**Background**

A contract assembler runs its own collaborative robots for machine tending and packing, and repairs them in its own workshop. Many cells have no compressed air, and hoses along the arm snag. It needs an electric vacuum gripper for the robot's wrist, with its own vacuum source and a manual tool changer.

**Goals**

- Lift 1.5 kg from above by a flat, airtight patch 40 mm across, with a grip of at least three times the weight.
- Free flow 7.5 L/min; final vacuum 67 kPa below atmosphere.
- Take up 12 mm of height error, pressing on the part with no more than 20 N. The operator can switch this give off by hand.
- Start on a robot signal, or on touching the part and then let go after a set 2 to 30 s.
- Tell the robot that the part is held.
- Keep hold of the part if the supply fails.
- Come off the robot by hand, without tools. A 100 N sideways knock at the gripping end must not release it.

**Constraints**

- Wrist face ISO 9409-1-50-4-M6.
- Supply 24 V DC, 14.4 W, with short peaks to 2 A, through one 8-pole M8 cable.
- At most 190 mm from wrist face to part, 120 x 110 mm across without the cable, and 1.3 kg.
- Dry indoor use, 10 to 40 °C.
- About 100,000 picks a year; wearing parts last a year.
- Repairs with ordinary hand tools; leads cannot be plugged in wrongly.
- 1,000 a year, at a works cost of no more than 500 euros.
- The maker is a small precision machine shop. Tooling may cost 60,000 euros, written off over three years. One fitter builds each unit at a bench with hand tools and a small press.

# The design

## How much cup, how much vacuum

The part weighs 1.5 x 9.81 = 14.7 N, so the grip must reach 44 N. At 30 kPa that takes 1,470 mm², a 43 mm cup, which overhangs the 40 mm patch. At 60 kPa 31 mm is enough. I choose a 35 mm silicone cup that seals between 33 and 35 mm: 855 to 962 mm² x 0.06 MPa = 51 to 58 N. The pressure switch reports 60 kPa, short of the final 67, and the pump stops 1.9 s later.

## Where everything goes

| Question | Chosen | Rejected, and why |
|---|---|---|
| Pump position | beside the load path | In line with it: the pump is 58 mm high, and 167 + 58 = 225 mm breaks the 190 limit |
| Height error | sliding shaft and spring | Bellows cup: cannot be switched rigid by hand |
| Changer | two wedge slides | Flat latches: 0.1 mm of play over 66.6 mm becomes 0.24 mm at the cup, 163 mm down |
| Structure | column inside loose covers | Load-bearing shell: every repair would open the load path |

Load runs from cup through cup adapter, flange, shaft and collar to column, neck, tool adapter and master. The covers part on the plane through the tool axis, so both come off with the gripper still on the robot.

## A changer that a knock must not open

The knock gives 100 N x 0.163 m = 16.3 N m. Payload held sideways, taken at the cup's lip, adds 2.4 and the gripper's own weight about 0.9, together 19.6 N m. The arm from the far edge of the seat to the lip is 66.6 mm, so one slide takes about 300 N.

The slides run outward under a lip in the adapter on a 5 degree cone. Tan 5° is 0.087, below the 0.1 friction that I assume for greased metal, so load cannot drive them back while the friction stays above 0.087; nothing else stops them yet. The springs (19 N a slide) only run them in. The lip bears on 9.4 x 1.2 mm beside the pusher's notch: 300 / 11.3 = 27 MPa. The slides are C45, hardened and ground. Pressing both pushers 2.5 mm against at most 31 N of spring each clears the lip by 0.8 mm.

## Fifteen millimetres of give

A 10 mm stainless shaft slides in two polymer bushes. With knock and sideways payload, its 6.6 mm thread relief sees 115 N x 44 mm / 26 mm³ = 195 MPa. That is close to the yield of stainless 303, so the shaft is 17-4 PH stainless, condition H1025, which yields near 1,000 MPa but costs more. The spring gives 7.5 N fully out and 13.5 N fully in. Air passes up through the shaft and on through a fixed tube, sealed in it by one O-ring. With vacuum on, the seal's 31 mm² pulls 2.1 N and the contact switch takes 0.75 N. That leaves 4.6 N to push the cup out against a seal drag of about 3 N, an estimate.

A cross spindle at the rear locks the float: a 60 degree turn puts its round side into a notch in the collar's leg. The notch is in the leg so that the shaft's sliding surface stays whole.

## The pump

A diaphragm on a 2 mm crank sweeps 1.63 cm³ a turn. At 5,000 rpm that is 8.15 L/min, so 92% filling gives 7.5. Compression of 3.4 to 1 leaves 101 / 3.4 = 30 kPa at best, or 71 below atmosphere, which allows a little for leakage.

- **Peak torque:** 1.63 cm³ / 4 mm = 408 mm²; x 0.067 MPa = 27 N; x 2 mm = 0.054 N m. The motor peaks at 0.08.
- **Mean torque:** pumping takes at most 101 kPa / e x 8.15 L/min = 5 W, or 0.010 N m before friction. The motor is rated at 0.015.
- **Drive:** direct, with no reducer. The 6800 bearing carries the 27 N, under a fiftieth of that size's usual dynamic rating.

Four rubber buffers carry the pump on the frame. It exhausts into the housing, and the air leaves by four floor slots.

## Holding on without power

A check valve keeps the vacuum when the pump stops. The release valve is normally closed, so a dead supply does not open the way to the air. While gripping, motor, pressure switch, timer and lamp draw 0.45 + 0.04 + 0.05 + 0.01 = 0.55 A, or 13.2 W. The release valve draws current only between grips.

## What each piece is made of

Tooling may cost 60,000 / 3,000 = 20 euros a unit. I spend it on the covers and small moulded pieces; the turned, milled and ground pieces suit the maker's own machines, and the others are made outside. The cost aim also decides the frame: flat laser-cut sheet with bought spacers, not a milled chassis.

| Pieces | Material | Process |
|---|---|---|
| Master plate and body, tool adapter, neck, cup flange, cup adapter | 6061-T6 | turned, milled; master plate, neck and cup adapter anodised |
| Column, manifold, crankcase, valve plate, pump head, rod | 6061-T6 | milled |
| Support disc | 6061-T6 | turned |
| Frame, panel, crank cover, nameplate | 5052-H32 | laser cut; nameplate rolled |
| Lock slides | C45 | milled, hardened, ground |
| Pushers, eccentric | 11SMnPb30 | turned; eccentric also milled and ground |
| Shaft | stainless 17-4 PH, condition H1025 | turned, milled, ground |
| Lock spindle, retainer | stainless 303 | turned, milled |
| Collar | brass | milled |
| Transfer tube, cup screw | brass | turned |
| Springs | stainless 304 | coiled |
| Covers | PC-ABS | injection moulded, 1 degree draft |
| Lock lever | acetal | injection moulded |
| Cup; diaphragm | silicone; EPDM | moulded |
| Gasket; valve sheet | silicone; EPDM | die cut |
| Board | FR4 | etched, soldered |

Bought: motor, bearing, bushes, buffers, timer and socket, pressure switch, lamp, connector, switches, valves, fittings, hoses, O-ring, filter, ball plunger, plugs, edge strip, spacers and fasteners.

## Leads and hoses

Eight plugs differ in series or poles, so no two leads can be swapped. The leads from the front pass the frame's left edge over a guard strip. Two 6 x 3 mm silicone hoses run from manifold to pump and to pressure switch; the suction hose bends at 9 mm.

## Building and opening it

1. Column: bushes, collar, shaft, lock spindle, contact switch, spring.
2. Manifold and neck, drawn down together by two M4 screws, which a torque wrench sets to 3 N m.
3. Frame, then the finished pump, panel, hoses, timer and board.
4. Covers with their controls, then the lever.
5. Cup flange, filter, gasket, adapter and cup; last the tool adapter. The master is built on its own.

Each cover comes off with two screws, the rear one after the lever. The front one then still hangs on three leads, which unplug from the board behind the frame. The filter comes out downward after the cup and the two cup adapter bolts.

## Verdicts

| Target | Verdict |
|---|---|
| 1.5 kg at three times | met at 60 kPa: 51 N, 3.5 times. At 30 kPa the factor is only 1.7, so the held signal is set to switch on at 60 kPa and off at 52 (44 N / 855 mm²) |
| Part-held signal | met, from 60 kPa |
| 7.5 L/min, 67 kPa | to be tested |
| 12 mm of give, can be switched off | met, 15 mm |
| 20 N on the part | to be tested; 13.5 N of spring and about 3 N of drag |
| Start modes, 2 to 30 s | met with the float free; with it locked, a touch may not start the suction. The buyer has yet to say whether both are needed at once, which would take a touch sensor that works without the float's travel |
| Holds on supply failure | to be tested; no reservoir, so a leaking part is lost in time. The test must time this with a worn cup; if the part cannot be lowered by then, the manifold needs a reservoir, which slows each grip and for which room in the housing must still be found |
| Change by hand | to be tested: the springs put up to 31 N on each pusher, and the wedge's friction adds to that, most of all after a knock. A jammed joint needs a screw in the adapter's M4 hole, with the rear cover off; if a knock can cause that, the wedge must be steeper and leave the holding to the second catch |
| 100 N knock | missed as drawn: only friction holds the wedge, an assumed 0.1 against the 0.087 that it needs. With a second catch on the pushers, still to be tested; see below |
| Wrist face, M8 connector | met: four clearance holes for M6 on a 50 mm circle, 31.48 mm pilot; one 8-pole socket |
| 14.4 W, 2 A peaks | not shown: 13.2 W leaves out the board and the load on the held signal, for which 0.05 A remains. Both must be measured, and so must the start, planned at 2 A for 20 ms |
| Size, mass | met: 167 mm of 190, 105 x 96 mm of 120 x 110, 1.13 kg of 1.3 |
| 10 to 40 °C | to be tested |
| Wearing parts last a year | to be tested; I estimate a fatigue margin of only 1.2 for the float spring at 100,000 strokes |
| Hand-tool repair, safe plugs | met; every piece with leads is stocked as a spare with its leads and plug attached. Bonded pieces are changed with their neighbours |
| 500 euros | not costed, nor are the moulds against their 60,000; the sheet frame, stock controls and few moulds serve it. Parts, machining hours and moulds must be priced before release |

Weak spots, and what must change:

- The wedge relies on friction, and no second catch guards the pushers. A captive clip under each knob must block it until a hand moves the clip aside; how it moves and stays captive in the 2.7 mm gap, of which the pusher's stroke takes 2.5, has to be worked out.
- From front to back, knock and sideways payload pull on the two column screws with 115 N x 129 mm / 4 mm = 3.7 kN, so that joint depends on full tightening. The screws are class 8.8, set by torque wrench to 3 N m: 3 N m / (0.2 x 4 mm) = 3.75 kN each, together twice the load.
- On a porous part the pump runs on and heats the housing until the motor's thermal cut-out stops it, and a lifted part then falls. With the held signal at 60 kPa, a robot that waits for it never lifts a part that keeps the pump below that. A smaller leak still gets through and overworks the pump, so the instructions allow airtight parts only.

To the buyer: the model that follows has no pusher clips yet. I will release it only with them in place and the costs worked out, once you have said whether a touch must start the suction with the float locked, and once the open tests and measurements are passed and the supply-failure test has settled the reservoir.

design.py (build123d, millimetres) builds the pieces and their assembly, and ends with product, the parts list, where each made piece names the folder of its shop programs. Its other words: bodies: what moves as one, the first standing still; joins: how the copies of a body hold; joints: a tree, each at 0 in the pose drawn; after: joints that move first; holds_by: the pair that keeps a setting, or hand, or load; lifted: off the floor for this move; stops: copies that meet at the end of a range; loops: pins that close a linkage; followers: pushed along until they touch; springs: their two ends; cables: drawn only; order: each copy with the way it comes from, and how far; show: about six seconds of the product at work; stands: false if it is held, hung or bolted down; mounted: what a wall, door or bench holds; comes_out: pulls right out; flexes: a piece that bends as the hinge; part_of: the larger machine; carries: the load of its use; yearly: how many are made in a year; spec: the ratings, loads, sizes and flows of such a product; turn: leaves its place by turning; drives: what moves each axis; tools: tool points with their payload; unit: two parts of one bought reducer or screw; tolerances: datums, sizes and fits that matter, by piece. Part 1 of 3:

FILE: design.py
"""Electric vacuum gripper with one floating cup, a built-in diaphragm pump and a manual tool changer."""
import functools
import math

from build123d import *

# ---- Heights above the cup lip
CUP_H, ADAPTER_H, FLANGE_H = 14, 10, 20
FLANGE_Z = CUP_H + ADAPTER_H
SHAFT_Z = FLANGE_Z + FLANGE_H
MID_Z, WRIST_Z = 94, 167
STROKE = 15

# ---- Threads and drills
PITCH = {2: 0.4, 2.5: 0.45, 3: 0.5, 4: 0.7, 5: 0.8, 6: 1.0}
CLEAR = {2.5: 2.9, 3: 3.4, 4: 4.5, 6: 6.6}
SUNK_HEAD = {3: 6.72, 4: 8.96}  # ISO 10642
M3_HEAD_HOLE = 6.5  # DIN 974-1
POINT, BREAK, REAM_STOCK, REAM_RUN = 0.3, 0.5, 0.2, 0.6
RUN_FIT = 0.04

# ---- Housing: every face is crowned, and the front edges grow rounder toward the sides
HALF_W, HALF_D, HALF_H = 52, 48, 40
FRONT_R, FRONT_UP_R, SIDE_R, SIDE_UP_R, TOP_R = 175, 320, 240, 340, 1000
EDGE_R, EDGE_GROW, EDGE_AT, SIDE_EDGE_R = 5, 8, 45, 8
DRAFT = 1
WALL, LAP, LAP_LIP, LAP_PLAY = 2.4, 1.5, 1.2, 0.15
COLLAR_FOOT_D, COLLAR_TOP_D, COLLAR_H, COLLAR_BLEND = 55, 50, 7, 1.5
SCALLOP_X, SCALLOP_Y = 21.5, -10
FLOOR_HOLE_D = 19  # lets the flange's boss in at full stroke
NECK_ROOM_PLAY, NECK_ROOM_TOP, FLOOR_HOLE_END = 0.1, HALF_H + COLLAR_H + 1, -HALF_H - 1.5 * WALL
VENT_X, VENT_L, VENT_W, VENT_PITCH, VENTS = -26, 24, 1.2, 4, 4
RECESS_D, BOSS_D = 6.4, 9.6
MID_SEAT_Y, NECK_SEAT_Y, NECK_SCREW_Z = -42, -23.6, 137.5
SEAT_T = 2
POSTS, REAR_SEAT_Y = [(-36, 108), (36, 108)], 39
PLATE_AT, PLATE_SIZE, PLATE_T = (16, 113.5), (40, 10, 3.5), 0.5
EMBLEM_AT, EMBLEM_SIZE, EMBLEM_DEPTH = (19.5, 80), (26, 9, 1.2), 0.4
LEVER_WELL_Z, LEVER_WELL_H = 73, 20
LEVER_WELL_W, LEVER_WELL_Y = 50, 43  # a fingertip fits beside the lever at both ends of its throw

# ---- Controls
TIMER_AT, TIMER_SIZE, TIMER_Y = (-20, 113.5), (21.4, 28), -40
WINDOW_W, WINDOW_H, WINDOW_TOP_W, WINDOW_FLARE = 22, 25, 17, 1.8
SCALE_D, DIAL_D, DIAL_SWEEP, DIAL_SET, TICKS = 17.5, 11.5, 270, 45, 31
TIMER_LAMPS = [(-6, 10.3), (6, 10.3)]
TIMER_FACE, TIMER_FACE_DOWN, TIMER_SEAM = (19.4, 25.4, 2), 0.4, 0.3
TIMER_PINS = [(x, y) for x in (-6.6, 6.6) for y in (-6, -2, 2, 6)]
SOCKET_T, SOCKET_SCREW_Z, SOCKET_TAP, SOCKET_WINDOW = 8, 11, 7, (17, 14)
GAUGE_AT, GAUGE_W, GAUGE_Y, GAUGE_PLAY = (-12, 73.2), 30, -46, 0.5
GAUGE_FACE, GAUGE_FACE_UP = (25, 19.5), 1.3
GAUGE_FIELDS = [((21.5, 11.5), 4), ((20.5, 4.4), -4.7)]
KEY_SIZE, KEY_PITCH, KEY_DOWN = (6.4, 3.9), 9.1, 11.2
GAUGE_SCREWS, GAUGE_PORT_H = [(-10, 10), (10, -10)], 3.5
LAMP_AT, LAMP_D, LAMP_BODY_D, LENS_D = (-38.3, 106.2), 10.5, 8, 6.6
LAMP_SEAT_Y, LAMP_NUT_Y, LAMP_NUT_AF, LAMP_L = -42, -39, 10, 15
INLET_Y, INLET_AF, INLET_SEAT_X, INLET_SPOT_D = -29, 12, -48.4, 14.4
INLET_BODY_D, INLET_FLAT, INLET_NUT_X, INLET_L = 10, 4.5, -46, 11.5
MODE_Y, MODE_TRAVEL, MODE_KNOB, MODE_TIP_X = -5, 5, (7.5, 6), -53
MODE_SCREW_Y, MODE_SPOT_D, MODE_SPOT_X = -18.5, 5.8, -49.6
MODE_X, MODE_W, MODE_T = -47.4, 8, 7

# ---- Changer. Wrist face: ISO 9409-1-50-4-M6
MASTER_D, MASTER_T = 68, 4
SEAT_Z = WRIST_Z - MASTER_T
PILOT_D, PILOT_H, MASTER_BORE = 31.48, 3, 24
WRIST_PCD, WRIST_DOWEL_D, BOLT_HEAD_HOLE = 50, 6, 10.6
BODY_PCD, BODY_SCREW_ANGLE = 55.5, 19
RING_D, RING_FOOT_D, RING_Z, RING_CONE_H, RING_BEVEL = 73, 50, 141.5, 7.5, 2.3
RING_LINES, LINE_DEPTH = (154, 158.2), 0.25
RING_BORE, RING_GROOVE_D, GROOVE_Z, LIP_Z, WEDGE = 64, 70, 151, 158.4, 5  # the wedge locks itself only while its friction stays above 0.087; no second catch holds the slides yet
LIP_LAND, MOUTH_FLARE = 0.8, 15  # the flare leads the master in, and sheds a unit that the wedges have not caught
RING_FLOOR_Z, RING_WELL_Z, RING_WELL_D, RING_RECESS = 149.2, 146.5, 44, 1
BODY_D, BODY_H, BODY_BOSS_D, BODY_BOSS_H = RING_BORE - 0.06, 13.5, 38, 2
BODY_BAND, BODY_RELIEF_D = 5.3, 63.2  # the band centres over the last 1.5 only, too short to jam at a tilt
SPIGOT_D, SPIGOT_H, BODY_SCREW_SUNK = 27, 1.5, 3.1
BODY_HEAD_HOLE = 6  # the widest counterbore that leaves 0.8 to the rim and to the wrist bolts' holes
DOWEL_ROOM = (6.5, 2.5)  # under the wrist's dowel
PIN_AT, PIN_D, PIN_L, PIN_OUT = (0, -25.5), 4, 8, 3
RELEASE_AT = (0, 29)  # M4 for jacking a jammed master out, reached with the rear cover off
PUSHER_Z, KNOB_D, KNOB_T, KNOB_SPAN, STEM_D, PUSH = 155, 12.5, 4.8, 88, 6, 2.5
NOTCH_W, PUSHER_THREAD, PUSHER_RELIEF, PUSHER_SEAT, PUSHER_NECK_D, PUSHER_SEAT_D = 6.6, 6.5, 1.5, 32, 4.6, 4.8
SLIDE_W, SLIDE_Z, SLIDE_BACK, SLIDE_STEP, SLIDE_TIP, SLIDE_PLAY = 16, 151.5, 19.5, 29.5, 33.6, 0.15
WEDGE_ROOT, SLIDE_UNDERCUT, SLIDE_SPARE = 30.6, 14, 1.2  # 1.6 under the lip, 0.8 clear of it when pressed, 0.1 of height taken up
WEDGE_LEAD, WEDGE_LEAD_ANGLE = 0.4, 30  # the lead-in at the tip lifts the unit onto the wedge
LOCK_CUT_TOL, LOCK_GROUND_TOL = 0.02, 0.01  # each way, on the depths of lip and slide way under the seat, and on the wedge's height
LUG_L, LUG_H, LUG_POCKET_W, POCKET_X, POCKET_R = 3, 1.5, 20.5, 15, 2.1
LOCK_SPRING = dict(wire=0.6, outer=4, active_coils=12, free_length=17, fitted_length=13)  # 19 to 31 N a pusher
LOCK_SPRING_Y, LOCK_SPRING_HOLE = 4.3, 4.3  # level with the pusher, so that the slide is not cocked

# ---- Neck, column and manifold
NECK_D = 44
NECK_Z, NECK_PCD, NECK_DOWEL_AT, NECK_SUNK, KEY_DEPTH = 128, 34, (17, 0), 5, 1
NECK_H = RING_Z + RING_RECESS - NECK_Z
TOP_Z = NECK_Z + KEY_DEPTH
COLUMN_Z = SHAFT_Z + STROKE
COLUMN_W, BASE_LEFT, BASE_FRONT, BASE_H, SPINE_Y, FRAME_Y = 16, -13, -12, 26, 9, 17
COLUMN_R, COLUMN_SCREWS = 5.5, [(-4, 13), (4, 13)]
BUSH_D, BUSH_L = 12, 12
ARM_Z, ARM_TOP, ARM_FRONT = 111, 115.8, -9  # reamed in line with the bushes, the arm centres the transfer tube
MANIFOLD_Z, MANIFOLD_FRONT, MANIFOLD_SCREWS = 116, -37, [(-5, -7.5), (5, -7.5)]
GALLERY_Z, SENSE_X, SENSE_Y, CHECK_Y = 123, -2, -16, -28.5
VALVE_SIZE, VALVE_Y, VALVE_PORT_Y = (10, 21, 12), -31, -28.5
VALVE_SCREWS = [(-3.1, -33.5), (3.1, -23.5)]
HOSE_D, HOSE_BORE, BARB_D, BARB_L, FITTING_AF, PORT_L, CHECK_L = 6, 3, 3.7, 6, 7, 3.5, 10  # M5 ports
HOSE_BEND = 9

# ---- Floating shaft and cup
SHAFT_D, SHAFT_AF, SHAFT_FLAT_H = 10, 9, 6.5
FLAT_RUN_OUT = 3  # no step meets the lower bush
SHAFT_THREAD_D, SHAFT_THREAD_L, SHAFT_BORE, SHAFT_TOP_D, SHAFT_TOP_Z = 8, 12, 3.5, 8, 98  # M8 x 1
STOP_THREAD_D, STOP_PITCH, STOP_THREAD_L, STOP_RELIEF, SHAFT_CENTRE = 9, 0.75, 5.5, 1.2, 4.5  # M9 x 0.75 for the collar
SEAL_BORE, SEAL_DEPTH, SEAL_ROOT, SEAL_W, SEAL_RING = 6.3, 21, 3.9, 2, (3.8, 1.5)  # a ring of 60 Shore A in silicone grease, squeezed 19% so that it follows the shaft's play
TUBE_D, TUBE_BORE, TUBE_FLANGE, TUBE_UP, TUBE_DOWN, TUBE_LAND = 6, 2.4, (BUSH_D - RUN_FIT, 1.2), 5, 22.8, 1.2
STOP_Z = COLUMN_Z + BASE_H
STOP_L, STOP_H, TONGUE_W, TONGUE_Y, NOSE_X, NOSE_W, NOSE_Y = 14, 4, 5, 14.5, 5, 5, -17.5
LEG_H, LEG_T, LEG_PLAY, SLOT_FLOOR_Y = 14, 5, 0.15, 8.7
SPRING_Z = STOP_Z + STOP_H
FLOAT_SPRING = dict(wire=0.8, outer=11.5, active_coils=7.5, free_length=45, fitted_length=MANIFOLD_Z - TUBE_FLANGE[1] - SPRING_Z)  # 7.5 to 13.5 N
CONTACT_SIZE, CONTACT_HOLES, CONTACT_PITCH, CONTACT_Z, CONTACT_TRAVEL = (12.8, 5.8, 6.5), (-3.25, 3.25), 5.08, 78.4, 0.7
TRIP_L = 5  # the screw that sets the contact switch's point
FLANGE_D, FLANGE_RIM_H, FLANGE_CONE_H, FLANGE_BOSS_D, FLANGE_AF, FLANGE_FLAT_H = 32, 10, 4, 17, 14, 5.5
FLANGE_PCD, FLANGE_HOLES = 26, 8
FILTER_D, FILTER_T, GASKET_D, GASKET_BORE, GASKET_T = 20, 3, 17.6, 11.6, 2
FILTER_UP, PLENUM_D, PLENUM_H, NIPPLE_H, GASKET_SQUEEZE, FILTER_SQUEEZE = 2, 14, 1.5, 1.5, 0.5, 0.4
FILTER_SEAT = FILTER_UP + FILTER_T - FILTER_SQUEEZE
ADAPTER_R, ADAPTER_AF, ADAPTER_FLAT_H, BOLT_POCKET_W, BOLT_POCKET_H = 5, 28, 6, 6.4, 5
CUP_D, CUP_TOP_D, CUP_WAIST_D, CUP_LIP = 35, 21.5, 25.4, 0.5
CUP_HUB_Z, CUP_DISH_H, CUP_BORE = 7.5, 4.5, 7.2
CUP_SCREW_HEAD, CUP_SCREW_L, CUP_SCREW_BORE, CUP_SCREW_AF = (11, 2.5), 15, 3, 4  # M6
CUP_SHOULDER, CUP_RELIEF = (7.5, 5.6), (4.6, 1.5)  # seats on the adapter with the cup's hub squeezed 14%

# ---- Float lock
LOCK_AT, LOCK_THROW = (-3.6, 77), 60
SPINDLE_D, SPINDLE_FLAT, SPINDLE_FLAT_L, SPINDLE_FLOOR_Y = 6, 0.9, 5.5, 7.3
CATCH_R, CATCH_FLANK = 3.2, 30  # the notch in the collar's leg
SPINDLE_FLANGE, SPINDLE_OUT_D, SPINDLE_AF, SPINDLE_END_Y = (10, 2), 7, 5, 43.5
DETENT_Y, DIMPLE_D, BALL_D, PLUNGER_L = TONGUE_Y - LEG_T / 2, 2, 2.5, 9
LEVER_L, LEVER_W, LEVER_T, LEVER_FIN, LEVER_HUB_D, LEVER_HUB_L = 13, 3, 3, 1.5, 10, 4.5
PEG_D, PEG_H, PEG_REACH = 4, 2, 7  # the lever's two stops

# ---- Frame, panel and board
SHEET_T, PANEL_Y = 2, -21
FRAME_OUTLINE = [(-40, 59.5), (46, 59.5), (46, 116), (-5, 116), (-5, 127.5), (-40, 127.5)]
STRIP_Z, STRIP_L, STRIP_LEG, STRIP_WALL = 64.5, 39, 2.5, 1  # guards the edge that the cables pass
FRAME_SCREWS = [(-8.5, 65), (-1, 65), (-4, 112), (4, 112)]
PANEL_OUTLINE = [(-37, 59), (6, 59), (6, 99), (-24, 99), (-24, 89), (-37, 89)]
SPACERS, SPACER_AF = [(-32, 70.5), (-32, 84), (-18, 93.5)], 5.5
PANEL_SLOT = (-16, 20, 11)  # centre, length and width for the gauge's port and lead
BOARD_AT, BOARD_SIZE, BOARD_T, BOARD_GAP, BOARD_INSET = (-15, 82), (48, 44), 1.6, 4, 4
STANDOFF_D, BOARD_HOLE, BOARD_SPINDLE_HOLE = 4.2, 3.2, 9
PLUG_SERIES = {"PH": dict(pitch=2, hole=0.75, width=4.5, off=0.55, ends=3.9, header=6, high=8, amps=2),  # JST PH
               "ZH": dict(pitch=1.5, hole=0.73, width=3.5, off=0.45, ends=3, header=4.5, high=5.6, amps=1)}  # JST ZH
PLUG_TAIL = 3.4
# Series, poles, x and z of each plug. No two are alike, so that leads cannot be swapped; those of four poles use the middle two.
# Every pin stands 5 or more from the centres of the screw heads under the board
PLUGS = {"J1": ("PH", 5, -27, 89.5), "J2": ("PH", 2, 5.5, 88), "J3": ("PH", 4, -4.5, 96.5), "J4": ("ZH", 2, -27, 99.5),
         "J5": ("ZH", 5, -27, 76), "J6": ("PH", 3, -11.5, 98.5), "J7": ("ZH", 3, -20.5, 83.5), "J8": ("ZH", 4, -20.5, 65.5)}

# ---- Pump: 1.63 cm3 a turn for 7.5 L/min at 5000 rpm, compression 3.4 to 1 for -67 kPa. Its origin is on the motor axis, in the rod's plane
PUMP_AT, PUMP_W, DECK_Z, PUMP_R, HEAD_R = (27.2, -9, 78), 36, 25, 6, 3
THROW, CRANK_ROOM_D, ROD_SLOT_W, ROD_SLOT_TOP = 2, 29, 12, 21.5
MOTOR_D, MOTOR_L, MOTOR_Y, MOTOR_WALL, MOTOR_PILOT, MOTOR_PITCH = 28, 38, 9.5, 3, (10, 2), 19
MOTOR_SHAFT_D, MOTOR_SHAFT_L, MOTOR_FLAT, MOTOR_SHOULDER_D = 4, 20, 0.5, 5  # the eccentric seats on the shoulder
BEARING_BORE, BEARING_D, BEARING_W = 10, 19, 5  # 6800
JOURNAL_D, BEARING_SEAT_D = BEARING_BORE + 0.004, BEARING_D + 0.02  # k5 and H7: only the inner ring is tight, which leaves 0.01 of the C3 clearance
WEIGHT_D, WEIGHT_T, WEIGHT_EDGE, HUB_D, HUB_L = 25, 6, 3, 11.8, 2
ROD_L, ROD_W, ROD_T, ROD_EYE_D, ROD_LIP_D, ROD_R = 22, 7, 6, 23, 17.2, 3.5
CHAMBER_D, CHAMBER_H, CHAMBER_R, MOUTH_R, WELL_D, WELL_DEPTH = 29, 4.7, 3, 1, 28.4, 7
WEB_T, HUB_T, HUB_SEAT, BEAD_W, BEAD_H = 0.8, 1.2, 1, 1.3, 2  # the diaphragm; hub and bead are squeezed 17%
ROLL_TURN = 67.4  # degrees that the convolution wraps round the mouth of the chamber
BEAD_GROOVE_D, BEAD_GROOVE_W, BEAD_GROOVE_DEPTH = 32.4, 2, 1.65
DISC_D, DISC_T, RETAINER_D, RETAINER_T, RETAINER_R = 16, 2, 18, 2.2, 1.5
RETAINER_BOSS_D, RETAINER_STUD, RETAINER_RUN_OUT, RETAINER_SLOT = 6, 7, 1, (9, 1.5, 0.9)
VALVE_PLATE_T, SHEET_FREE, SHEET_SEAT, SHEET_LAND, SHEET_PLAY, HEAD_T = 7.2, 0.5, 0.4, 3.6, 0.3, 7.5
SHEET_KEY_R = 3  # two tight corners let the sheet into its seat one way only
PUMP_DOWELS, PUMP_DOWEL, PUMP_DOWEL_IN, PUMP_DOWEL_PLAY = [(10, 16), (16, -10)], (2, 16), 5.5, 0.1  # plate and head fit one way only
PORT_X, PORT_D, RELIEF_Y, RELIEF_D = 6, 3, -5.5, 3.5
FLAP_W, FLAP_L, FLAP_GAP, FLAP_LIFT, FLAP_WINDOW = 6.4, 6, 1.2, 1.2, 4
HEAD_PITCH, CRANK_COVER_T, KEY_HOLE_D, MOTOR_HOLE_D = 28, 1, 3, 31
BUFFER_PITCH, BUFFER_D, BUFFER_STUD, BUFFER_SOCKET = (29, 27), 8, 6, 3.5

# ---- Depths of blind threads and dowel holes
SLIDE_TAP, NECK_TAP, NECK_SIDE_TAP, NECK_DOWEL_IN, COLUMN_TAP, COLUMN_TOP_TAP, CONTACT_TAP = 7.5, 9.5, 7.5, 5, 7, 9, 4.8
MANIFOLD_TAP, PLUG_TAP, PORT_TAP, CHECK_TAP, VALVE_TAP, SPINDLE_TAP, DECK_TAP, BUFFER_TAP, ROD_TAP = 7, 5.2, 4.8, 5.8, 4.6, 6.5, 6.5, 7, 6.5
DIMPLE_DEPTH, DOWEL_PLAY, DOWEL_GRIP, VALVE_PORT_D, DISC_HOLE, NECK_SLOT_W = 0.6, 0.12, 0.02, 2, 3.2, 7.6

# ---- Places worked out from the sizes
UP, DOWN = (Align.CENTER, Align.CENTER, Align.MIN), (Align.CENTER, Align.CENTER, Align.MAX)
CUT = Mode.SUBTRACT
X, Y, Z = Vector(1, 0, 0), Vector(0, 1, 0), Vector(0, 0, 1)


def polar(diameter, angles):
    return [(diameter / 2 * math.cos(math.radians(a)), diameter / 2 * math.sin(math.radians(a))) for a in angles]


def corners(width, height):
    return [(x * width / 2, y * height / 2) for x, y in ((1, 1), (-1, 1), (-1, -1), (1, -1))]


def sag(radius, offset):
    return radius - math.sqrt(radius ** 2 - offset ** 2)


def slope(degrees):
    return math.tan(math.radians(degrees))


def from_middle(*points):
    return [(x, z - MID_Z) for x, z in points]


DIAGONALS = (45, 135, 225, 315)
WRIST_BOLTS = polar(WRIST_PCD, DIAGONALS)
BODY_SCREWS = polar(BODY_PCD, [a + s * BODY_SCREW_ANGLE for a in DIAGONALS for s in (-1, 1)])
NECK_SCREWS = polar(NECK_PCD, DIAGONALS)
FLANGE_TAPS = polar(FLANGE_PCD, range(0, 360, 360 // FLANGE_HOLES))
HEAD_SCREWS, BUFFERS = corners(HEAD_PITCH, HEAD_PITCH), corners(*BUFFER_PITCH)
BOARD_HOLES = corners(BOARD_SIZE[0] - 2 * BOARD_INSET, BOARD_SIZE[1] - 2 * BOARD_INSET)
STANDOFFS = [(BOARD_AT[0] + x, BOARD_AT[1] + z) for x, z in BOARD_HOLES]
SOCKET_SCREWS = [(TIMER_AT[0], TIMER_AT[1] + s * SOCKET_SCREW_Z) for s in (1, -1)]
FRAME_BUFFERS = [(PUMP_AT[0] + x, PUMP_AT[2] + z) for x, z in BUFFERS]
PANEL_GAUGE_SCREWS = [(GAUGE_AT[0] + x, GAUGE_AT[1] + z) for x, z in GAUGE_SCREWS]
FRAME_BACK, PANEL_FRONT = FRAME_Y + SHEET_T, PANEL_Y - SHEET_T
BOARD_Y = FRAME_BACK + BOARD_GAP
BUFFER_L = FRAME_Y - PUMP_AT[1] - PUMP_W / 2
HEAD_Z = DECK_Z + VALVE_PLATE_T
HEAD_TOP = PUMP_AT[2] + HEAD_Z + HEAD_T
ELBOW_RISE = GALLERY_Z - HEAD_TOP
DISC_Z = ROD_L - THROW
BEARING_Y = ROD_T / 2 - BEARING_W
CRANK_SCREW_Y = BEARING_Y - HUB_L - WEIGHT_T / 2
HUB_Z = DISC_Z + DISC_T + HUB_SEAT
HEAD_DOWEL_IN = PUMP_DOWEL[1] - PUMP_DOWEL_IN - VALVE_PLATE_T + 0.5
TUBE_SEAL_Z = TUBE_LAND + SEAL_W / 2 - TUBE_DOWN
BALL_DROP = (SPINDLE_D - RUN_FIT) / 2 + math.sqrt(BALL_D ** 2 - DIMPLE_D ** 2) / 2
DIMPLES = [Vector(*p, DETENT_Y) for p in polar(SPINDLE_D - RUN_FIT, (180, 180 + LOCK_THROW))]
PEG_AT = Vector((LEVER_W + PEG_D) / 2, -PEG_REACH).rotate(Axis.Z, LOCK_THROW / 2)
CONTACT_Y, TRIP_Z = BASE_FRONT - CONTACT_SIZE[1] / 2, STOP_Z + STOP_H - TRIP_L
CONTACT_TOP = TRIP_Z - 0.6


# ---- Hole features, each going down from the current locations
def facing(normal, *points):
    return Locations(*[Plane(p, z_dir=normal).location for p in points])


def level(z, points):
    return [(x, y, z) for x, y in points]


def upright(y, points):
    return [(x, y, z) for x, z in points]


def bored(d, depth):
    Cylinder(d / 2, depth, align=DOWN, mode=CUT)


def drilled(d, depth):
    bored(d, depth)
    with Locations((0, 0, -depth)):
        Cone(0, d / 2, POINT * d, align=DOWN, mode=CUT)


def tapped(d, depth):
    bored(d, depth)
    drilled(d - PITCH[d], depth + 2 * PITCH[d])


def reamed(d, depth):
    bored(d, depth)
    drilled(round(d - REAM_STOCK, 1), depth + REAM_RUN)


def sunk(d):
    Cone(0, d / 2, d / 2, align=DOWN, mode=CUT)


def rims(part, radius):
    return part.edges().filter_by(GeomType.CIRCLE).filter_by(lambda e: abs(e.radius - radius) < 1e-3).sort_by(Axis.Z)


# ---- Changer
def make_master_plate():
    with BuildPart() as plate:
        Cylinder(MASTER_D / 2, MASTER_T, align=UP)
        Cylinder(PILOT_D / 2, MASTER_T + PILOT_H, align=UP)
        Hole(MASTER_BORE / 2)
        with facing(-Z, (0, 0, 0)):
            bored(SPIGOT_D, SPIGOT_H + 0.3)
        chamfer([rims(plate, r / 2)[-1] for r in (MASTER_D, PILOT_D, MASTER_BORE)] + [rims(plate, SPIGOT_D / 2)[0]], BREAK)
        with Locations(*WRIST_BOLTS):
            Hole(CLEAR[6] / 2)
        with Locations((0, WRIST_PCD / 2)):
            Hole(WRIST_DOWEL_D / 2)
        with Locations(*BODY_SCREWS):
            Hole(3 / 2)
        with BuildSketch():
            add(lug_pockets())
        extrude(amount=LUG_H + 0.2, mode=CUT)
    return plate.part


def lug_pockets():
    """The ends of these pockets stop each slide, pressed in and with the tool off."""
    inner, outer = SLIDE_BACK - PUSH, SLIDE_BACK + LUG_L + SLIDE_SPARE
    with BuildSketch() as pockets:
        with GridLocations(inner + outer, 0, 2, 1):
            RectangleRounded(outer - inner, LUG_POCKET_W, POCKET_R)
    return pockets.sketch


def make_master_body():
    with BuildPart() as body:
        Cylinder(BODY_D / 2, BODY_BAND, align=DOWN)
        with Locations((0, 0, -BODY_BAND)):
            Cone(BODY_RELIEF_D / 2, BODY_D / 2, (BODY_D - BODY_RELIEF_D) / 2 / slope(MOUTH_FLARE), align=DOWN)
        Cylinder(BODY_RELIEF_D / 2, BODY_H, align=DOWN)
        Cylinder(BODY_BOSS_D / 2, BODY_H + BODY_BOSS_H, align=DOWN)
        Cylinder((SPIGOT_D - 0.05) / 2, SPIGOT_H, align=UP)
        Hole(MASTER_BORE / 2)
        chamfer([rims(body, BODY_BOSS_D / 2)[0], rims(body, (SPIGOT_D - 0.05) / 2)[-1]], BREAK)
        chamfer(rims(body, BODY_RELIEF_D / 2)[0], 0.3)
        with BuildSketch():
            with GridLocations(2 * POCKET_X + BODY_D / 2, 0, 2, 1):
                RectangleRounded(BODY_D / 2, SLIDE_W + 2 * SLIDE_PLAY, POCKET_R)
        extrude(amount=SLIDE_Z - SEAT_Z, mode=CUT)
        with Locations(*WRIST_BOLTS):
            Hole(BOLT_HEAD_HOLE / 2)
        with Locations((0, WRIST_PCD / 2)):
            drilled(*DOWEL_ROOM)
        with facing(-Z, *level(-BODY_H, BODY_SCREWS)):
            bored(CLEAR[3], BODY_H)
            bored(BODY_HEAD_HOLE, BODY_SCREW_SUNK)
        with facing(-Z, (*PIN_AT, -BODY_H)):
            reamed(PIN_D - DOWEL_GRIP, PIN_L - PIN_OUT)
    return body.part


def lip_z(r):
    """Height of the cone that the adapter's lip and the slides' wedges share."""
    return LIP_Z - (r - RING_BORE / 2) * slope(WEDGE)


def wedge_line():
    """Radius and height of the wedge's root, of the start of its lead-in and of its tip."""
    knee = SLIDE_TIP - WEDGE_LEAD
    return [(WEDGE_ROOT, lip_z(WEDGE_ROOT)), (knee, lip_z(knee)), (SLIDE_TIP, lip_z(knee) - WEDGE_LEAD * slope(WEDGE_LEAD_ANGLE))]


def slide_plan():
    with BuildSketch() as plan:
        Circle(SLIDE_TIP)
        with Locations((SLIDE_BACK, 0)):
            Rectangle(SLIDE_TIP, SLIDE_W, align=(Align.MIN, Align.CENTER), mode=Mode.INTERSECT)
    return plan.sketch


def make_lock_slide():
    """A greased segment about the changer's axis: its wedge lies flush on the lip, and its undercut tip cannot hold by friction alone."""
    root, knee, tip = wedge_line()
    top, heel = SEAT_Z - SLIDE_PLAY, SLIDE_TIP - (tip[1] - SLIDE_Z) * slope(SLIDE_UNDERCUT)
    outline = [(0, SLIDE_Z), (heel, SLIDE_Z), tip, knee, root, (SLIDE_STEP, root[1]), (SLIDE_STEP, top), (0, top)]
    with BuildPart() as slide:
        with BuildSketch(Plane.YZ):
            Polygon(*[(r, z - PUSHER_Z) for r, z in outline], align=None)
        revolve()
        with Locations((SLIDE_BACK, 0, 0)):
            Box(SLIDE_TIP, SLIDE_W, 2 * BODY_H, align=(Align.MIN, Align.CENTER, Align.CENTER), mode=Mode.INTERSECT)
        with Locations((SLIDE_BACK + LUG_L / 2, 0, top - PUSHER_Z)):
            Box(LUG_L, SLIDE_W, SLIDE_PLAY + LUG_H, align=UP)
        with facing(X, (SLIDE_TIP, 0, 0)):
            bored(PUSHER_SEAT_D, SLIDE_TIP - PUSHER_SEAT)
        with facing(X, (PUSHER_SEAT, 0, 0)):
            tapped(3, SLIDE_TAP)
        with facing(-X, *[(SLIDE_BACK, s * LOCK_SPRING_Y, 0) for s in (1, -1)]):
            drilled(LOCK_SPRING_HOLE, POCKET_X + LOCK_SPRING["fitted_length"] - SLIDE_BACK)
    return slide.part


def make_pusher():
    top, stem, knob, relief = KNOB_SPAN / 2 - PUSHER_SEAT, SLIDE_TIP - PUSHER_SEAT + 0.2, KNOB_D / 2, 1.1
    with BuildPart() as pusher:
        with BuildSketch(Plane.XZ) as half:
            Polygon((0, -PUSHER_THREAD), (relief, -PUSHER_THREAD), (1.5, 0.4 - PUSHER_THREAD), (1.5, -PUSHER_RELIEF), (relief, -PUSHER_RELIEF),
                    (relief, 0), (PUSHER_NECK_D / 2, 0), (PUSHER_NECK_D / 2, stem), (STEM_D / 2, stem), (STEM_D / 2, top - KNOB_T),
                    (knob, top - KNOB_T), (knob, top - 0.4), (knob / 2, top), (0, top), align=None)
            fillet(half.vertices().group_by(Axis.X)[-1].sort_by(Axis.Y)[-1], 1.5)
            chamfer(half.vertices().group_by(Axis.X)[-1].sort_by(Axis.Y)[0], BREAK)
        revolve()
    return pusher.part


def make_tool_adapter():
    outer, bore, groove, land = RING_D / 2, RING_BORE / 2, RING_GROOVE_D / 2, LIP_Z + LIP_LAND
    lines = [p for z in RING_LINES for p in ((outer, z - 2 * LINE_DEPTH), (outer - LINE_DEPTH, z), (outer, z + 2 * LINE_DEPTH))]
    outline = [(0, RING_Z + RING_RECESS), (NECK_D / 2, RING_Z + RING_RECESS), (NECK_D / 2, RING_Z + 0.3), (NECK_D / 2 + 0.3, RING_Z),
               (RING_FOOT_D / 2, RING_Z), (outer, RING_Z + RING_CONE_H), *lines, (outer, SEAT_Z - RING_BEVEL), (outer - RING_BEVEL, SEAT_Z),
               (bore + (SEAT_Z - land) * slope(MOUTH_FLARE), SEAT_Z), (bore, land), (bore, LIP_Z), (groove, lip_z(groove)), (groove, GROOVE_Z),
               (bore + BREAK, GROOVE_Z), (bore, GROOVE_Z - BREAK), (bore, RING_FLOOR_Z), (RING_WELL_D / 2, RING_FLOOR_Z),
               (RING_WELL_D / 2, RING_WELL_Z), (0, RING_WELL_Z)]
    with BuildPart() as ring:
        with BuildSketch(Plane.XZ) as half:
            Polygon(*[(r, z - RING_Z) for r, z in outline], align=None)
            fillet(half.vertices().group_by(Axis.X)[-1].sort_by(Axis.Y)[0], 2)
        revolve()
        with Locations((0, 0, PUSHER_Z - NOTCH_W / 2 - RING_Z)):
            Box(2 * RING_D, NOTCH_W, RING_D, align=UP, mode=CUT)
        with Locations(*level(RING_WELL_Z - RING_Z, NECK_SCREWS)):
            Hole(CLEAR[4] / 2)
            sunk(SUNK_HEAD[4])
        with Locations(NECK_DOWEL_AT):
            Hole((3 + DOWEL_PLAY) / 2)
        with Locations(RELEASE_AT):
            Hole(4 / 2)
        with Locations((*PIN_AT, RING_FLOOR_Z - RING_Z)):
            reamed(PIN_D + DOWEL_PLAY, PIN_OUT + 0.3)
    return ring.part


# ---- Load path
def make_neck():
    with BuildPart() as neck:
        Cylinder((NECK_D - 0.06) / 2, NECK_H, align=UP)
        chamfer(neck.edges().filter_by(GeomType.CIRCLE), 0.4)
        Box(COLUMN_W + 0.1, 2 * NECK_D, KEY_DEPTH, align=UP, mode=CUT)
        with BuildSketch(Plane.XY.offset(NECK_H)):
            with Locations((0, COLUMN_SCREWS[0][1])):
                SlotCenterToCenter(2 * COLUMN_SCREWS[1][0], NECK_SLOT_W)
        extrude(amount=-NECK_SUNK, mode=CUT)
        with Locations(*COLUMN_SCREWS):
            Hole(CLEAR[4] / 2)
        with Locations(*level(NECK_H, MANIFOLD_SCREWS)):
            Hole(CLEAR[3] / 2)
            bored(M3_HEAD_HOLE, NECK_SUNK)
        with Locations(*level(NECK_H, NECK_SCREWS)):
            tapped(4, NECK_TAP)
        with Locations((*NECK_DOWEL_AT, NECK_H)):
            reamed(3 - DOWEL_GRIP, NECK_DOWEL_IN)
        with facing(-Y, (0, -NECK_D / 2, NECK_SCREW_Z - NECK_Z)):
            tapped(3, NECK_SIDE_TAP)
    return neck.part


def make_column():
    top, lock = TOP_Z - COLUMN_Z, (LOCK_AT[0], FRAME_Y, LOCK_AT[1] - COLUMN_Z)
    with BuildPart() as column:
        with BuildSketch(Plane.XZ.offset(-FRAME_Y)):
            add(column_outline())
        extrude(amount=FRAME_Y - BASE_FRONT)
        with Locations((0, SPINE_Y, BASE_H)):
            Box(2 * COLUMN_W, FRAME_Y - BASE_FRONT, top, align=(Align.CENTER, Align.MAX, Align.MIN), mode=CUT)
        with Locations((0, ARM_FRONT, ARM_Z - COLUMN_Z)):
            Box(COLUMN_W, SPINE_Y - ARM_FRONT, ARM_TOP - ARM_Z, align=(Align.CENTER, Align.MIN, Align.MIN))
        extrude(leg_slot(), amount=FRAME_Y - SLOT_FLOOR_Y, mode=CUT)
        with facing(-Z, (0, 0, 0)):
            bored(BUSH_D, top)
            sunk(BUSH_D + 0.6)
        with facing(Y, lock):
            bored(SPINDLE_D, FRAME_Y - SPINDLE_FLOOR_Y)
            bored(SPINDLE_FLANGE[0], SPINDLE_FLANGE[1] + 0.1)
        with facing(-X, (BASE_LEFT, DETENT_Y, lock[2])):
            bored(4, LOCK_AT[0] - BASE_LEFT)
        with facing(Y, *[(x, FRAME_Y, z - COLUMN_Z) for x, z in FRAME_SCREWS]):
            tapped(3, COLUMN_TAP)
        with facing(-Y, *[(x, BASE_FRONT, CONTACT_Z - COLUMN_Z) for x in CONTACT_HOLES]):
            tapped(2, CONTACT_TAP)
        with Locations(*level(top, COLUMN_SCREWS)):
            tapped(4, COLUMN_TOP_TAP)
    return column.part


def leg_slot():
    with BuildSketch(Plane.XZ.offset(-FRAME_Y)) as slot:
        with Locations((0, BASE_H + (STOP_H + STROKE - LEG_H) / 2)):
            SlotCenterToCenter(LEG_H + STOP_H + STROKE + 1, TONGUE_W + LEG_PLAY, rotation=90)
    return slot.sketch


def column_outline():
    half, top, shoulder = COLUMN_W / 2, TOP_Z - COLUMN_Z, BASE_H + 2
    with BuildSketch() as outline:
        Polygon((BASE_LEFT, 0), (half, 0), (half, top), (-half, top), (-half, shoulder - half - BASE_LEFT), (BASE_LEFT, shoulder), align=None)
        fillet(outline.vertices().filter_by_position(Axis.Y, shoulder + 1, top - 1), COLUMN_R)
    return outline.sketch


def make_manifold():
    height, gallery = TOP_Z - MANIFOLD_Z, GALLERY_Z - MANIFOLD_Z
    with BuildPart() as block:
        with Locations((0, MANIFOLD_FRONT, 0)):
            Box(COLUMN_W, SPINE_Y - 0.3 - MANIFOLD_FRONT, height, align=(Align.CENTER, Align.MIN, Align.MIN))
        with facing(-Y, (0, MANIFOLD_FRONT, gallery)):
            drilled(4 - PITCH[4], -MANIFOLD_FRONT)
            bored(4, PLUG_TAP)
        with facing(-Z, (0, 0, 0)):
            reamed(SEAL_BORE, gallery - 0.6)
            sunk(SEAL_BORE + 0.8)
        with facing(-Z, (SENSE_X, SENSE_Y, 0)):
            tapped(5, PORT_TAP)
        with facing(X, (COLUMN_W / 2, CHECK_Y, gallery)):
            tapped(5, CHECK_TAP)
        with facing(-Z, (0, VALVE_PORT_Y, 0)):
            drilled(VALVE_PORT_D, gallery)
        with facing(-Z, *level(0, VALVE_SCREWS)):
            tapped(2, VALVE_TAP)
        with Locations(*level(height, MANIFOLD_SCREWS)):
            tapped(3, MANIFOLD_TAP)
    return block.part


def make_frame():
    with BuildPart() as frame:
        with BuildSketch() as flat:
            Polygon(*from_middle(*FRAME_OUTLINE), align=None)
            fillet(flat.vertices(), 5)
            with Locations(*from_middle(*FRAME_SCREWS, *FRAME_BUFFERS, *SPACERS, *POSTS, *SOCKET_SCREWS)):
                Circle(CLEAR[3] / 2, mode=CUT)
            with Locations(*from_middle(*STANDOFFS)):
                Circle(STANDOFF_D / 2, mode=CUT)
            with Locations(*from_middle(LOCK_AT)):
                Circle(SPINDLE_OUT_D / 2 + 0.3, mode=CUT)
            with Locations(*from_middle(PUMP_AT[::2])):
                Circle(MOTOR_HOLE_D / 2, mode=CUT)
            with Locations(*from_middle(TIMER_AT)):
                RectangleRounded(*SOCKET_WINDOW, 1, mode=CUT)
        extrude(amount=SHEET_T)
    return frame.part


def make_panel():
    with BuildPart() as panel:
        with BuildSketch() as flat:
            Polygon(*from_middle(*PANEL_OUTLINE), align=None)
            fillet(flat.vertices(), 3)
            with Locations((0, 0), *from_middle(*SPACERS, *PANEL_GAUGE_SCREWS)):
                Circle(CLEAR[3] / 2, mode=CUT)
            with Locations(*from_middle((PANEL_SLOT[0], GAUGE_AT[1]))):
                SlotOverall(*PANEL_SLOT[1:], mode=CUT)
        extrude(amount=SHEET_T)
    return panel.part


# ---- Float
def make_shaft():
    """Its journal is unbroken from the spanner flats to the shoulder that the collar is screwed against."""
    r, thread, stud, nose = (SHAFT_D - RUN_FIT) / 2, SHAFT_THREAD_D / 2, STOP_THREAD_D / 2, SHAFT_TOP_D / 2
    shoulder, top = STOP_Z - SHAFT_Z, SHAFT_TOP_Z - SHAFT_Z
    start, end = shoulder + STOP_RELIEF, shoulder + STOP_THREAD_L
    with BuildPart() as shaft:
        with BuildSketch(Plane.XZ):
            Polygon((0, -SHAFT_THREAD_L), (thread - 0.7, -SHAFT_THREAD_L), (thread, 0.7 - SHAFT_THREAD_L), (thread, -2), (thread - 0.7, -2),
                    (thread - 0.7, 0), (r - 0.2, 0), (r, 0.6), (r, shoulder - 0.4), (r - 0.1, shoulder), (nose, shoulder), (nose, start),
                    (stud, start), (stud, end - BREAK), (nose, end), (nose, top), (0, top), align=None)
        revolve()
        Hole(SHAFT_BORE / 2)
        with Locations((0, 0, top)):
            reamed(SEAL_BORE, SEAL_DEPTH)
            sunk(SEAL_BORE + 0.8)
        with facing(-Z, (0, 0, -SHAFT_THREAD_L)):
            sunk(SHAFT_CENTRE)
        with BuildSketch(Plane.YZ):
            with Locations((0, SHAFT_FLAT_H / 2)), GridLocations(SHAFT_AF + SHAFT_D, 0, 2, 1):
                RectangleRounded(SHAFT_D, SHAFT_FLAT_H + 2 * FLAT_RUN_OUT, FLAT_RUN_OUT)
        extrude(amount=SHAFT_D, both=True, mode=CUT)
    return shaft.part


def collar_outline():
    """The tongue and its leg run in the column's slot; a screw in the nose holds the contact switch down."""
    side, end, tongue, nose = NOSE_X + NOSE_W / 2, STOP_L / 2, TONGUE_W / 2, NOSE_X - NOSE_W / 2
    with BuildSketch() as outline:
        Polygon((-side, -end), (nose, -end), (nose, NOSE_Y), (side, NOSE_Y), (side, end), (tongue, end), (tongue, TONGUE_Y),
                (-tongue, TONGUE_Y), (-tongue, end), (-side, end), align=None)
    return outline.sketch


def leg_plan():
    with BuildSketch() as plan:
        with Locations((0, DETENT_Y)):
            RectangleRounded(TONGUE_W, LEG_T, BREAK)
    return plan.sketch


def catch_notch():
    """A vee with a round root, so that the lock spindle bears on its lower flank and not on an edge."""
    apex = CATCH_R / math.sin(math.radians(CATCH_FLANK))
    with BuildSketch(Plane.XZ.offset(-TONGUE_Y)) as notch:
        with Locations((LOCK_AT[0], LOCK_AT[1] - STOP_Z)):
            Polygon((apex, 0), *[(-CATCH_R, s * (apex + CATCH_R) * slope(CATCH_FLANK)) for s in (1, -1)], align=None)
        fillet(notch.vertices().sort_by(Axis.X)[-1], CATCH_R)
    return notch.sketch


def make_collar():
    with BuildPart() as collar:
        with BuildSketch() as flat:
            add(collar_outline())
            fillet([v for v in flat.vertices() if abs(v.Y) < TONGUE_Y - 1 and abs(v.X) < NOSE_X], 2.2)
            fillet([v for v in flat.vertices() if v.Y < NOSE_Y + 1 or abs(v.X) > NOSE_X], 1.2)
            fillet(flat.vertices().group_by(Axis.Y)[-1], BREAK)
            Circle(STOP_THREAD_D / 2, mode=CUT)
        extrude(amount=STOP_H)
        extrude(leg_plan(), amount=-LEG_H)
        extrude(catch_notch(), amount=LEG_T, mode=CUT)
        with Locations((NOSE_X, CONTACT_Y)):
            Hole(3 / 2)
    return collar.part


def make_transfer_tube():
    """Leads the air from the sliding shaft to the manifold; its flange is a pilot in the column's arm and seats the spring."""
    with BuildPart() as tube:
        Cylinder(TUBE_D / 2, TUBE_DOWN, align=DOWN)
        Cylinder((SEAL_BORE - RUN_FIT) / 2, TUBE_UP, align=UP)
        Cylinder(TUBE_FLANGE[0] / 2, TUBE_FLANGE[1], align=DOWN)
        chamfer([rims(tube, TUBE_D / 2)[0], rims(tube, TUBE_FLANGE[0] / 2)[0], rims(tube, (SEAL_BORE - RUN_FIT) / 2)[-1]], 0.3)
        with BuildSketch(Plane.XZ):
            with Locations((SEAL_ROOT / 2, TUBE_SEAL_Z)):
                Rectangle(SEAL_W, SEAL_W, align=(Align.MIN, Align.CENTER))
        revolve(mode=CUT)
        Hole(TUBE_BORE / 2)
    return tube.part


def make_cup_flange():
    outer, boss = FLANGE_D / 2, FLANGE_BOSS_D / 2
    with BuildPart() as flange:
        with BuildSketch(Plane.XZ) as half:
            Polygon((0, 0), (outer - 0.3, 0), (outer, 0.3), (outer, FLANGE_RIM_H), (boss, FLANGE_RIM_H + FLANGE_CONE_H),
                    (boss, FLANGE_H - BREAK), (boss - BREAK, FLANGE_H), (0, FLANGE_H), align=None)
            fillet(half.vertices().group_by(Axis.X)[-1].sort_by(Axis.Y)[-1], 1.5)
        revolve()
        with facing(-Z, (0, 0, 0)):
            bored(FILTER_D, FILTER_SEAT)
            bored(PLENUM_D, FILTER_SEAT + PLENUM_H)
            bored(SHAFT_THREAD_D, FLANGE_H)
        chamfer(rims(flange, FILTER_D / 2)[0], 0.3)
        with Locations(*FLANGE_TAPS):
            Hole(3 / 2)
        with Locations((0, 0, FLANGE_H)), GridLocations(FLANGE_AF + 4, 0, 2, 1):
            Box(4, FLANGE_BOSS_D, FLANGE_FLAT_H, align=DOWN, mode=CUT)
    return flange.part


def make_cup_adapter():
    with BuildPart() as adapter:
        Cylinder(FLANGE_D / 2, ADAPTER_H, align=UP)
        fillet(rims(adapter, FLANGE_D / 2)[0], ADAPTER_R)
        chamfer(rims(adapter, FLANGE_D / 2)[-1], 0.3)
        with Locations((0, 0, ADAPTER_H + NIPPLE_H)):
            Cylinder(FILTER_D / 2 - 0.04, NIPPLE_H, align=DOWN)
            bored(GASKET_D + 0.4, NIPPLE_H - FILTER_UP + GASKET_T - GASKET_SQUEEZE)
        chamfer(rims(adapter, FILTER_D / 2 - 0.04)[-1], 0.3)
        Hole(6 / 2)  # M6 cup thread
        with GridLocations(0, ADAPTER_AF + 4, 1, 2):
            Box(FLANGE_D, 4, ADAPTER_FLAT_H, align=UP, mode=CUT)
        with BuildSketch():
            with GridLocations(FLANGE_PCD + BOLT_POCKET_W, 0, 2, 1):
                SlotCenterToCenter(BOLT_POCKET_W, BOLT_POCKET_W)
        extrude(amount=BOLT_POCKET_H, mode=CUT)
        with GridLocations(FLANGE_PCD, 0, 2, 1):
            Hole(CLEAR[3] / 2)
    return adapter.part


def make_gasket():
    with BuildPart() as gasket:
        Cylinder(GASKET_D / 2, GASKET_T, align=UP)
        Hole(GASKET_BORE / 2)
    return gasket.part


def make_cup():
    lip, bore, well = CUP_D / 2, CUP_BORE / 2, CUP_SCREW_HEAD[0] / 2 + 0.4
    with BuildPart() as cup:
        with BuildSketch(Plane.XZ):
            with BuildLine():
                skirt = ThreePointArc((lip, CUP_LIP), (CUP_WAIST_D / 2, CUP_H / 2), (CUP_TOP_D / 2, CUP_H))
                Polyline(skirt @ 1, (bore, CUP_H), (bore, CUP_HUB_Z), (well, CUP_HUB_Z), (well + 0.2, CUP_DISH_H), (CUP_TOP_D / 2 - 2, CUP_DISH_H))
                dish = SagittaArc((CUP_TOP_D / 2 - 2, CUP_DISH_H), (lip - 1, 0), 0.7)
                Polyline(dish @ 1, (lip, 0), skirt @ 0)
            make_face()
        revolve()
    return cup.part


def make_cup_screw():
    with BuildPart() as screw:
        Cylinder(CUP_SCREW_HEAD[0] / 2, CUP_SCREW_HEAD[1], align=UP)
        Cylinder(CUP_SHOULDER[0] / 2, CUP_SHOULDER[1], align=DOWN)
        Cylinder(CUP_RELIEF[0] / 2, CUP_SHOULDER[1] + CUP_RELIEF[1], align=DOWN)
        with Locations((0, 0, -CUP_SCREW_L)):
            Cylinder(6 / 2, CUP_SCREW_L - CUP_SHOULDER[1] - CUP_RELIEF[1], align=UP)
        chamfer([rims(screw, CUP_SCREW_HEAD[0] / 2)[-1], rims(screw, 3)[0]], 0.7)
        Hole(CUP_SCREW_BORE / 2)
        with Locations((0, 0, CUP_SCREW_HEAD[1])):
            drilled(CUP_SCREW_AF, CUP_SCREW_HEAD[1] + 0.5)
        with BuildSketch():
            RegularPolygon(CUP_SCREW_AF / 2, 6, major_radius=False)
        extrude(amount=CUP_SCREW_HEAD[1], mode=CUT)
    return screw.part

def make_coil(wire, outer, fitted_length, **_):
    with BuildPart() as coil:
        Cylinder(outer / 2, fitted_length, align=UP)
        Hole(outer / 2 - wire)
    return coil.part


def make_float_spring():
    return make_coil(**FLOAT_SPRING)


def make_lock_spring():
    return make_coil(**LOCK_SPRING)


def make_lock_spindle():
    """A cross bolt that bears at its tip and its flange: its flat lets the collar's leg pass, its round side enters the leg's notch."""
    r = (SPINDLE_D - RUN_FIT) / 2
    with BuildPart() as spindle:
        with Locations((0, 0, FRAME_Y - 0.05)):
            Cylinder(r, FRAME_Y - SPINDLE_FLOOR_Y - 0.25, align=DOWN)
            Cylinder((SPINDLE_FLANGE[0] - 2 * RUN_FIT) / 2, SPINDLE_FLANGE[1], align=DOWN)
            Cylinder(SPINDLE_OUT_D / 2, SPINDLE_END_Y - FRAME_Y + 0.05, align=UP)
        chamfer([rims(spindle, r)[0], rims(spindle, SPINDLE_OUT_D / 2)[-1]], 0.3)
        with Locations((SPINDLE_FLAT, 0, DETENT_Y)):
            Box(SPINDLE_D, SPINDLE_D, SPINDLE_FLAT_L, align=(Align.MIN, Align.CENTER, Align.CENTER), mode=CUT)
        with Locations((0, 0, SPINDLE_END_Y)):
            tapped(3, SPINDLE_TAP)
            with GridLocations(SPINDLE_AF + 2, 0, 2, 1):
                Box(2, SPINDLE_OUT_D, LEVER_HUB_L + 0.3, align=DOWN, mode=CUT)
        for dimple in DIMPLES:
            with facing(dimple - Z * DETENT_Y, dimple):
                drilled(DIMPLE_D, DIMPLE_DEPTH)
    return spindle.part


def make_lock_lever():
    """Its arm is a raised fin that a fingertip pushes from either side."""
    with BuildPart() as lever:
        with BuildSketch():
            with PolarLocations(LEVER_L / 2, 1, 90 + LOCK_THROW / 2):
                SlotOverall(LEVER_L, LEVER_W)
        extrude(amount=LEVER_T + LEVER_FIN, taper=DRAFT)
        with Locations((0, 0, LEVER_T)):
            Cylinder(LEVER_HUB_D / 2 - 1, LEVER_FIN, align=UP, mode=CUT)
        Cylinder(LEVER_HUB_D / 2, LEVER_T, align=UP)
        Cone(LEVER_HUB_D / 2 - 0.1 - LEVER_HUB_L * slope(DRAFT), LEVER_HUB_D / 2 - 0.1, LEVER_HUB_L, align=DOWN)
        with BuildSketch():
            Circle(SPINDLE_OUT_D / 2 + 0.1)
            Rectangle(SPINDLE_AF + 0.1, LEVER_HUB_D, mode=Mode.INTERSECT)
        extrude(amount=-LEVER_HUB_L, mode=CUT)
        with Locations((0, 0, LEVER_T)):
            bored(CLEAR[3], LEVER_T)
            sunk(SUNK_HEAD[3])
    return lever.part


# ---- Pump
def pump_side():
    with BuildSketch() as side:
        with Locations((0, -PUMP_W / 2)):
            Rectangle(PUMP_W, PUMP_W / 2 + DECK_Z, align=(Align.CENTER, Align.MIN))
        fillet(side.vertices().group_by(Axis.Y)[0], PUMP_R)
    return side.sketch


def make_crankcase():
    half = PUMP_W / 2
    with BuildPart() as case:
        with BuildSketch(Plane.XZ):
            add(pump_side())
        extrude(amount=half, both=True)
        extrude(crank_room(), amount=-(half + MOTOR_Y - MOTOR_WALL), mode=CUT)
        with facing(Y, (0, half, 0)):
            bored(MOTOR_D + 0.6, half - MOTOR_Y)
            bored(MOTOR_PILOT[0] + 0.05, half)
        with facing(Y, *[(s * MOTOR_PITCH / 2, half, 0) for s in (1, -1)]):
            bored(CLEAR[3], half)
        with Locations((0, 0, DECK_Z)):
            bored(BEAD_GROOVE_D, WEB_T)
            bored(WELL_D, WELL_DEPTH)
        with BuildSketch(Plane.XY.offset(DECK_Z)):
            Circle((BEAD_GROOVE_D + BEAD_GROOVE_W) / 2)
            Circle((BEAD_GROOVE_D - BEAD_GROOVE_W) / 2, mode=CUT)
        extrude(amount=-BEAD_GROOVE_DEPTH, mode=CUT)
        with Locations((0, 0, DECK_Z - WEB_T)):
            Cone(WELL_D / 2, WELL_D / 2 + 0.4, 0.4, align=DOWN, mode=CUT)
        with Locations(*level(DECK_Z, PUMP_DOWELS)):
            reamed(PUMP_DOWEL[0], PUMP_DOWEL_IN)
        with Locations(*level(DECK_Z, HEAD_SCREWS)):
            tapped(3, DECK_TAP)
        with facing(Y, *upright(half, BUFFERS)):
            tapped(3, BUFFER_TAP)
        with facing(-Y, *upright(-half, BUFFERS[::2])):
            tapped(3, BUFFER_TAP)
        with facing(-Z, (0, CRANK_SCREW_Y, -half)):  # lets a key reach the crank screw
            bored(KEY_HOLE_D, half)
    return case.part


def crank_room():
    with BuildSketch(Plane.XZ.offset(PUMP_W / 2)) as room:
        Circle(CRANK_ROOM_D / 2)
        with Locations((0, ROD_SLOT_TOP / 2)):
            SlotOverall(ROD_SLOT_TOP, ROD_SLOT_W, rotation=90)
    return room.sketch


def make_crank_cover():
    with BuildPart() as cover:
        with BuildSketch() as flat:
            add(pump_side())
            fillet(flat.vertices().group_by(Axis.Y)[-1], 2)
            with Locations(*BUFFERS[::2]):
                Circle(CLEAR[3] / 2, mode=CUT)
            with GridLocations(6, 6, 2, 2):  # breathers
                Circle(1.5, mode=CUT)
        extrude(amount=CRANK_COVER_T)
    return cover.part


def make_eccentric():
    """Journal along z, shaft hole and counterweight toward +y."""
    with BuildPart() as eccentric:
        with BuildSketch(Plane.XY.offset(HUB_L)) as weight:
            Circle(WEIGHT_D / 2)
            with Locations((0, WEIGHT_EDGE)):
                Rectangle(2 * WEIGHT_D, WEIGHT_D, align=(Align.CENTER, Align.MAX), mode=CUT)
            Circle(HUB_D / 2)
            fillet([v for v in weight.vertices() if abs(v.Y - WEIGHT_EDGE) < 0.01 and abs(v.X) < HUB_D / 2], 2.2)
        extrude(amount=WEIGHT_T)
        Cylinder(HUB_D / 2, HUB_L, align=UP)
        Cylinder(JOURNAL_D / 2, BEARING_W, align=DOWN)
        chamfer(rims(eccentric, JOURNAL_D / 2)[0], 0.3)
        with Locations((0, THROW)):
            Hole((MOTOR_SHAFT_D + 0.02) / 2)
        with facing(Y, (0, WEIGHT_D / 2, HUB_L + WEIGHT_T / 2)):
            bored(3, WEIGHT_D / 2 - THROW)
    return eccentric.part


def make_rod():
    with BuildPart() as rod:
        with BuildSketch() as flat:
            Circle(ROD_EYE_D / 2)
            Rectangle(ROD_W, ROD_L, align=(Align.CENTER, Align.MIN))
            fillet(flat.vertices().filter_by_position(Axis.Y, 1, ROD_L - 1), ROD_R)
            Circle(ROD_LIP_D / 2, mode=CUT)
        extrude(amount=ROD_T / 2, both=True)
        with facing(-Z, (0, 0, -ROD_T / 2)):
            bored(BEARING_SEAT_D, BEARING_W)
        chamfer(rims(rod, BEARING_SEAT_D / 2)[0], 0.3)
        with facing(Y, (0, ROD_L, 0)):
            tapped(3, ROD_TAP)
    return rod.part


def make_support_disc():
    with BuildPart() as disc:
        Cylinder(DISC_D / 2, DISC_T, align=UP)
        chamfer(rims(disc, DISC_D / 2)[-1], BREAK)
        Hole(DISC_HOLE / 2)
    return disc.part


def make_retainer():
    """One closed piece, so that no air passes; its boss seats on the support disc and limits the diaphragm's squeeze."""
    with BuildPart() as retainer:
        Cylinder(RETAINER_D / 2, RETAINER_T, align=UP)
        fillet(rims(retainer, RETAINER_D / 2)[0], RETAINER_R)
        Cylinder(RETAINER_BOSS_D / 2, HUB_SEAT, align=DOWN)
        Cylinder(3 / 2, HUB_SEAT + RETAINER_STUD, align=DOWN)
        chamfer(rims(retainer, 3 / 2)[0], 0.4)
        with BuildSketch(Plane.XY.offset(RETAINER_T)):
            SlotOverall(*RETAINER_SLOT[:2])
        extrude(amount=-RETAINER_SLOT[2], mode=CUT)
    return retainer.part


def make_diaphragm():
    """A thin convolution rolls between the round edges of retainer and valve plate; a bead in the crankcase's groove anchors the rim."""
    hole, hub, rim, low = RETAINER_BOSS_D / 2, RETAINER_D / 2 - RETAINER_R, CHAMBER_D / 2 + MOUTH_R, HUB_Z - DECK_Z
    with BuildPart() as diaphragm:
        with BuildSketch(Plane.XZ) as half:
            with BuildLine():
                for drop in (0, WEB_T):
                    inner = JernArc((hub, low - drop), (1, 0), RETAINER_R + drop, 90)
                    outer = JernArc((rim, -drop), (-1, 0), MOUTH_R + drop, -ROLL_TURN)
                    TangentArc(inner @ 1, outer @ 1, tangent=inner % 1)
                Polyline((hub, low), (hole, low), (hole, low - HUB_T), (hub, low - HUB_T), (hub, low - WEB_T))
                Polyline((rim, 0), (rim + BEAD_W, 0), (rim + BEAD_W, -BEAD_H), (rim, -BEAD_H), (rim, -WEB_T))
            make_face()
            fillet(half.vertices().filter_by_position(Axis.Y, -BEAD_H - 0.1, 0.1 - BEAD_H).sort_by(Axis.X)[-2:], 0.4)
        revolve()
    return diaphragm.part


def head_outline():
    with BuildSketch() as outline:
        RectangleRounded(PUMP_W, PUMP_W, HEAD_R)
        with Locations(*HEAD_SCREWS):
            Circle(CLEAR[3] / 2, mode=CUT)
    return outline.sketch


def flap_room(x):
    """Reaches past the flap's tip, so that the open flap leaves the way on free."""
    with BuildSketch() as room:
        with Locations((x, -FLAP_WINDOW / 2)):
            SlotCenterToCenter(FLAP_WINDOW, FLAP_W + 2 * FLAP_GAP, rotation=90)
    return room.sketch


def sheet_outline(play=0.0):
    r = FLAP_W / 2 + FLAP_GAP + SHEET_LAND + play
    with BuildSketch() as outline:
        with Locations((0, -FLAP_WINDOW / 2)):
            Rectangle(2 * (PORT_X + r), FLAP_WINDOW + 2 * r)
        fillet(outline.vertices().group_by(Axis.Y)[0], r)
        fillet(outline.vertices().group_by(Axis.Y)[-1], SHEET_KEY_R + play)
    return outline.sketch
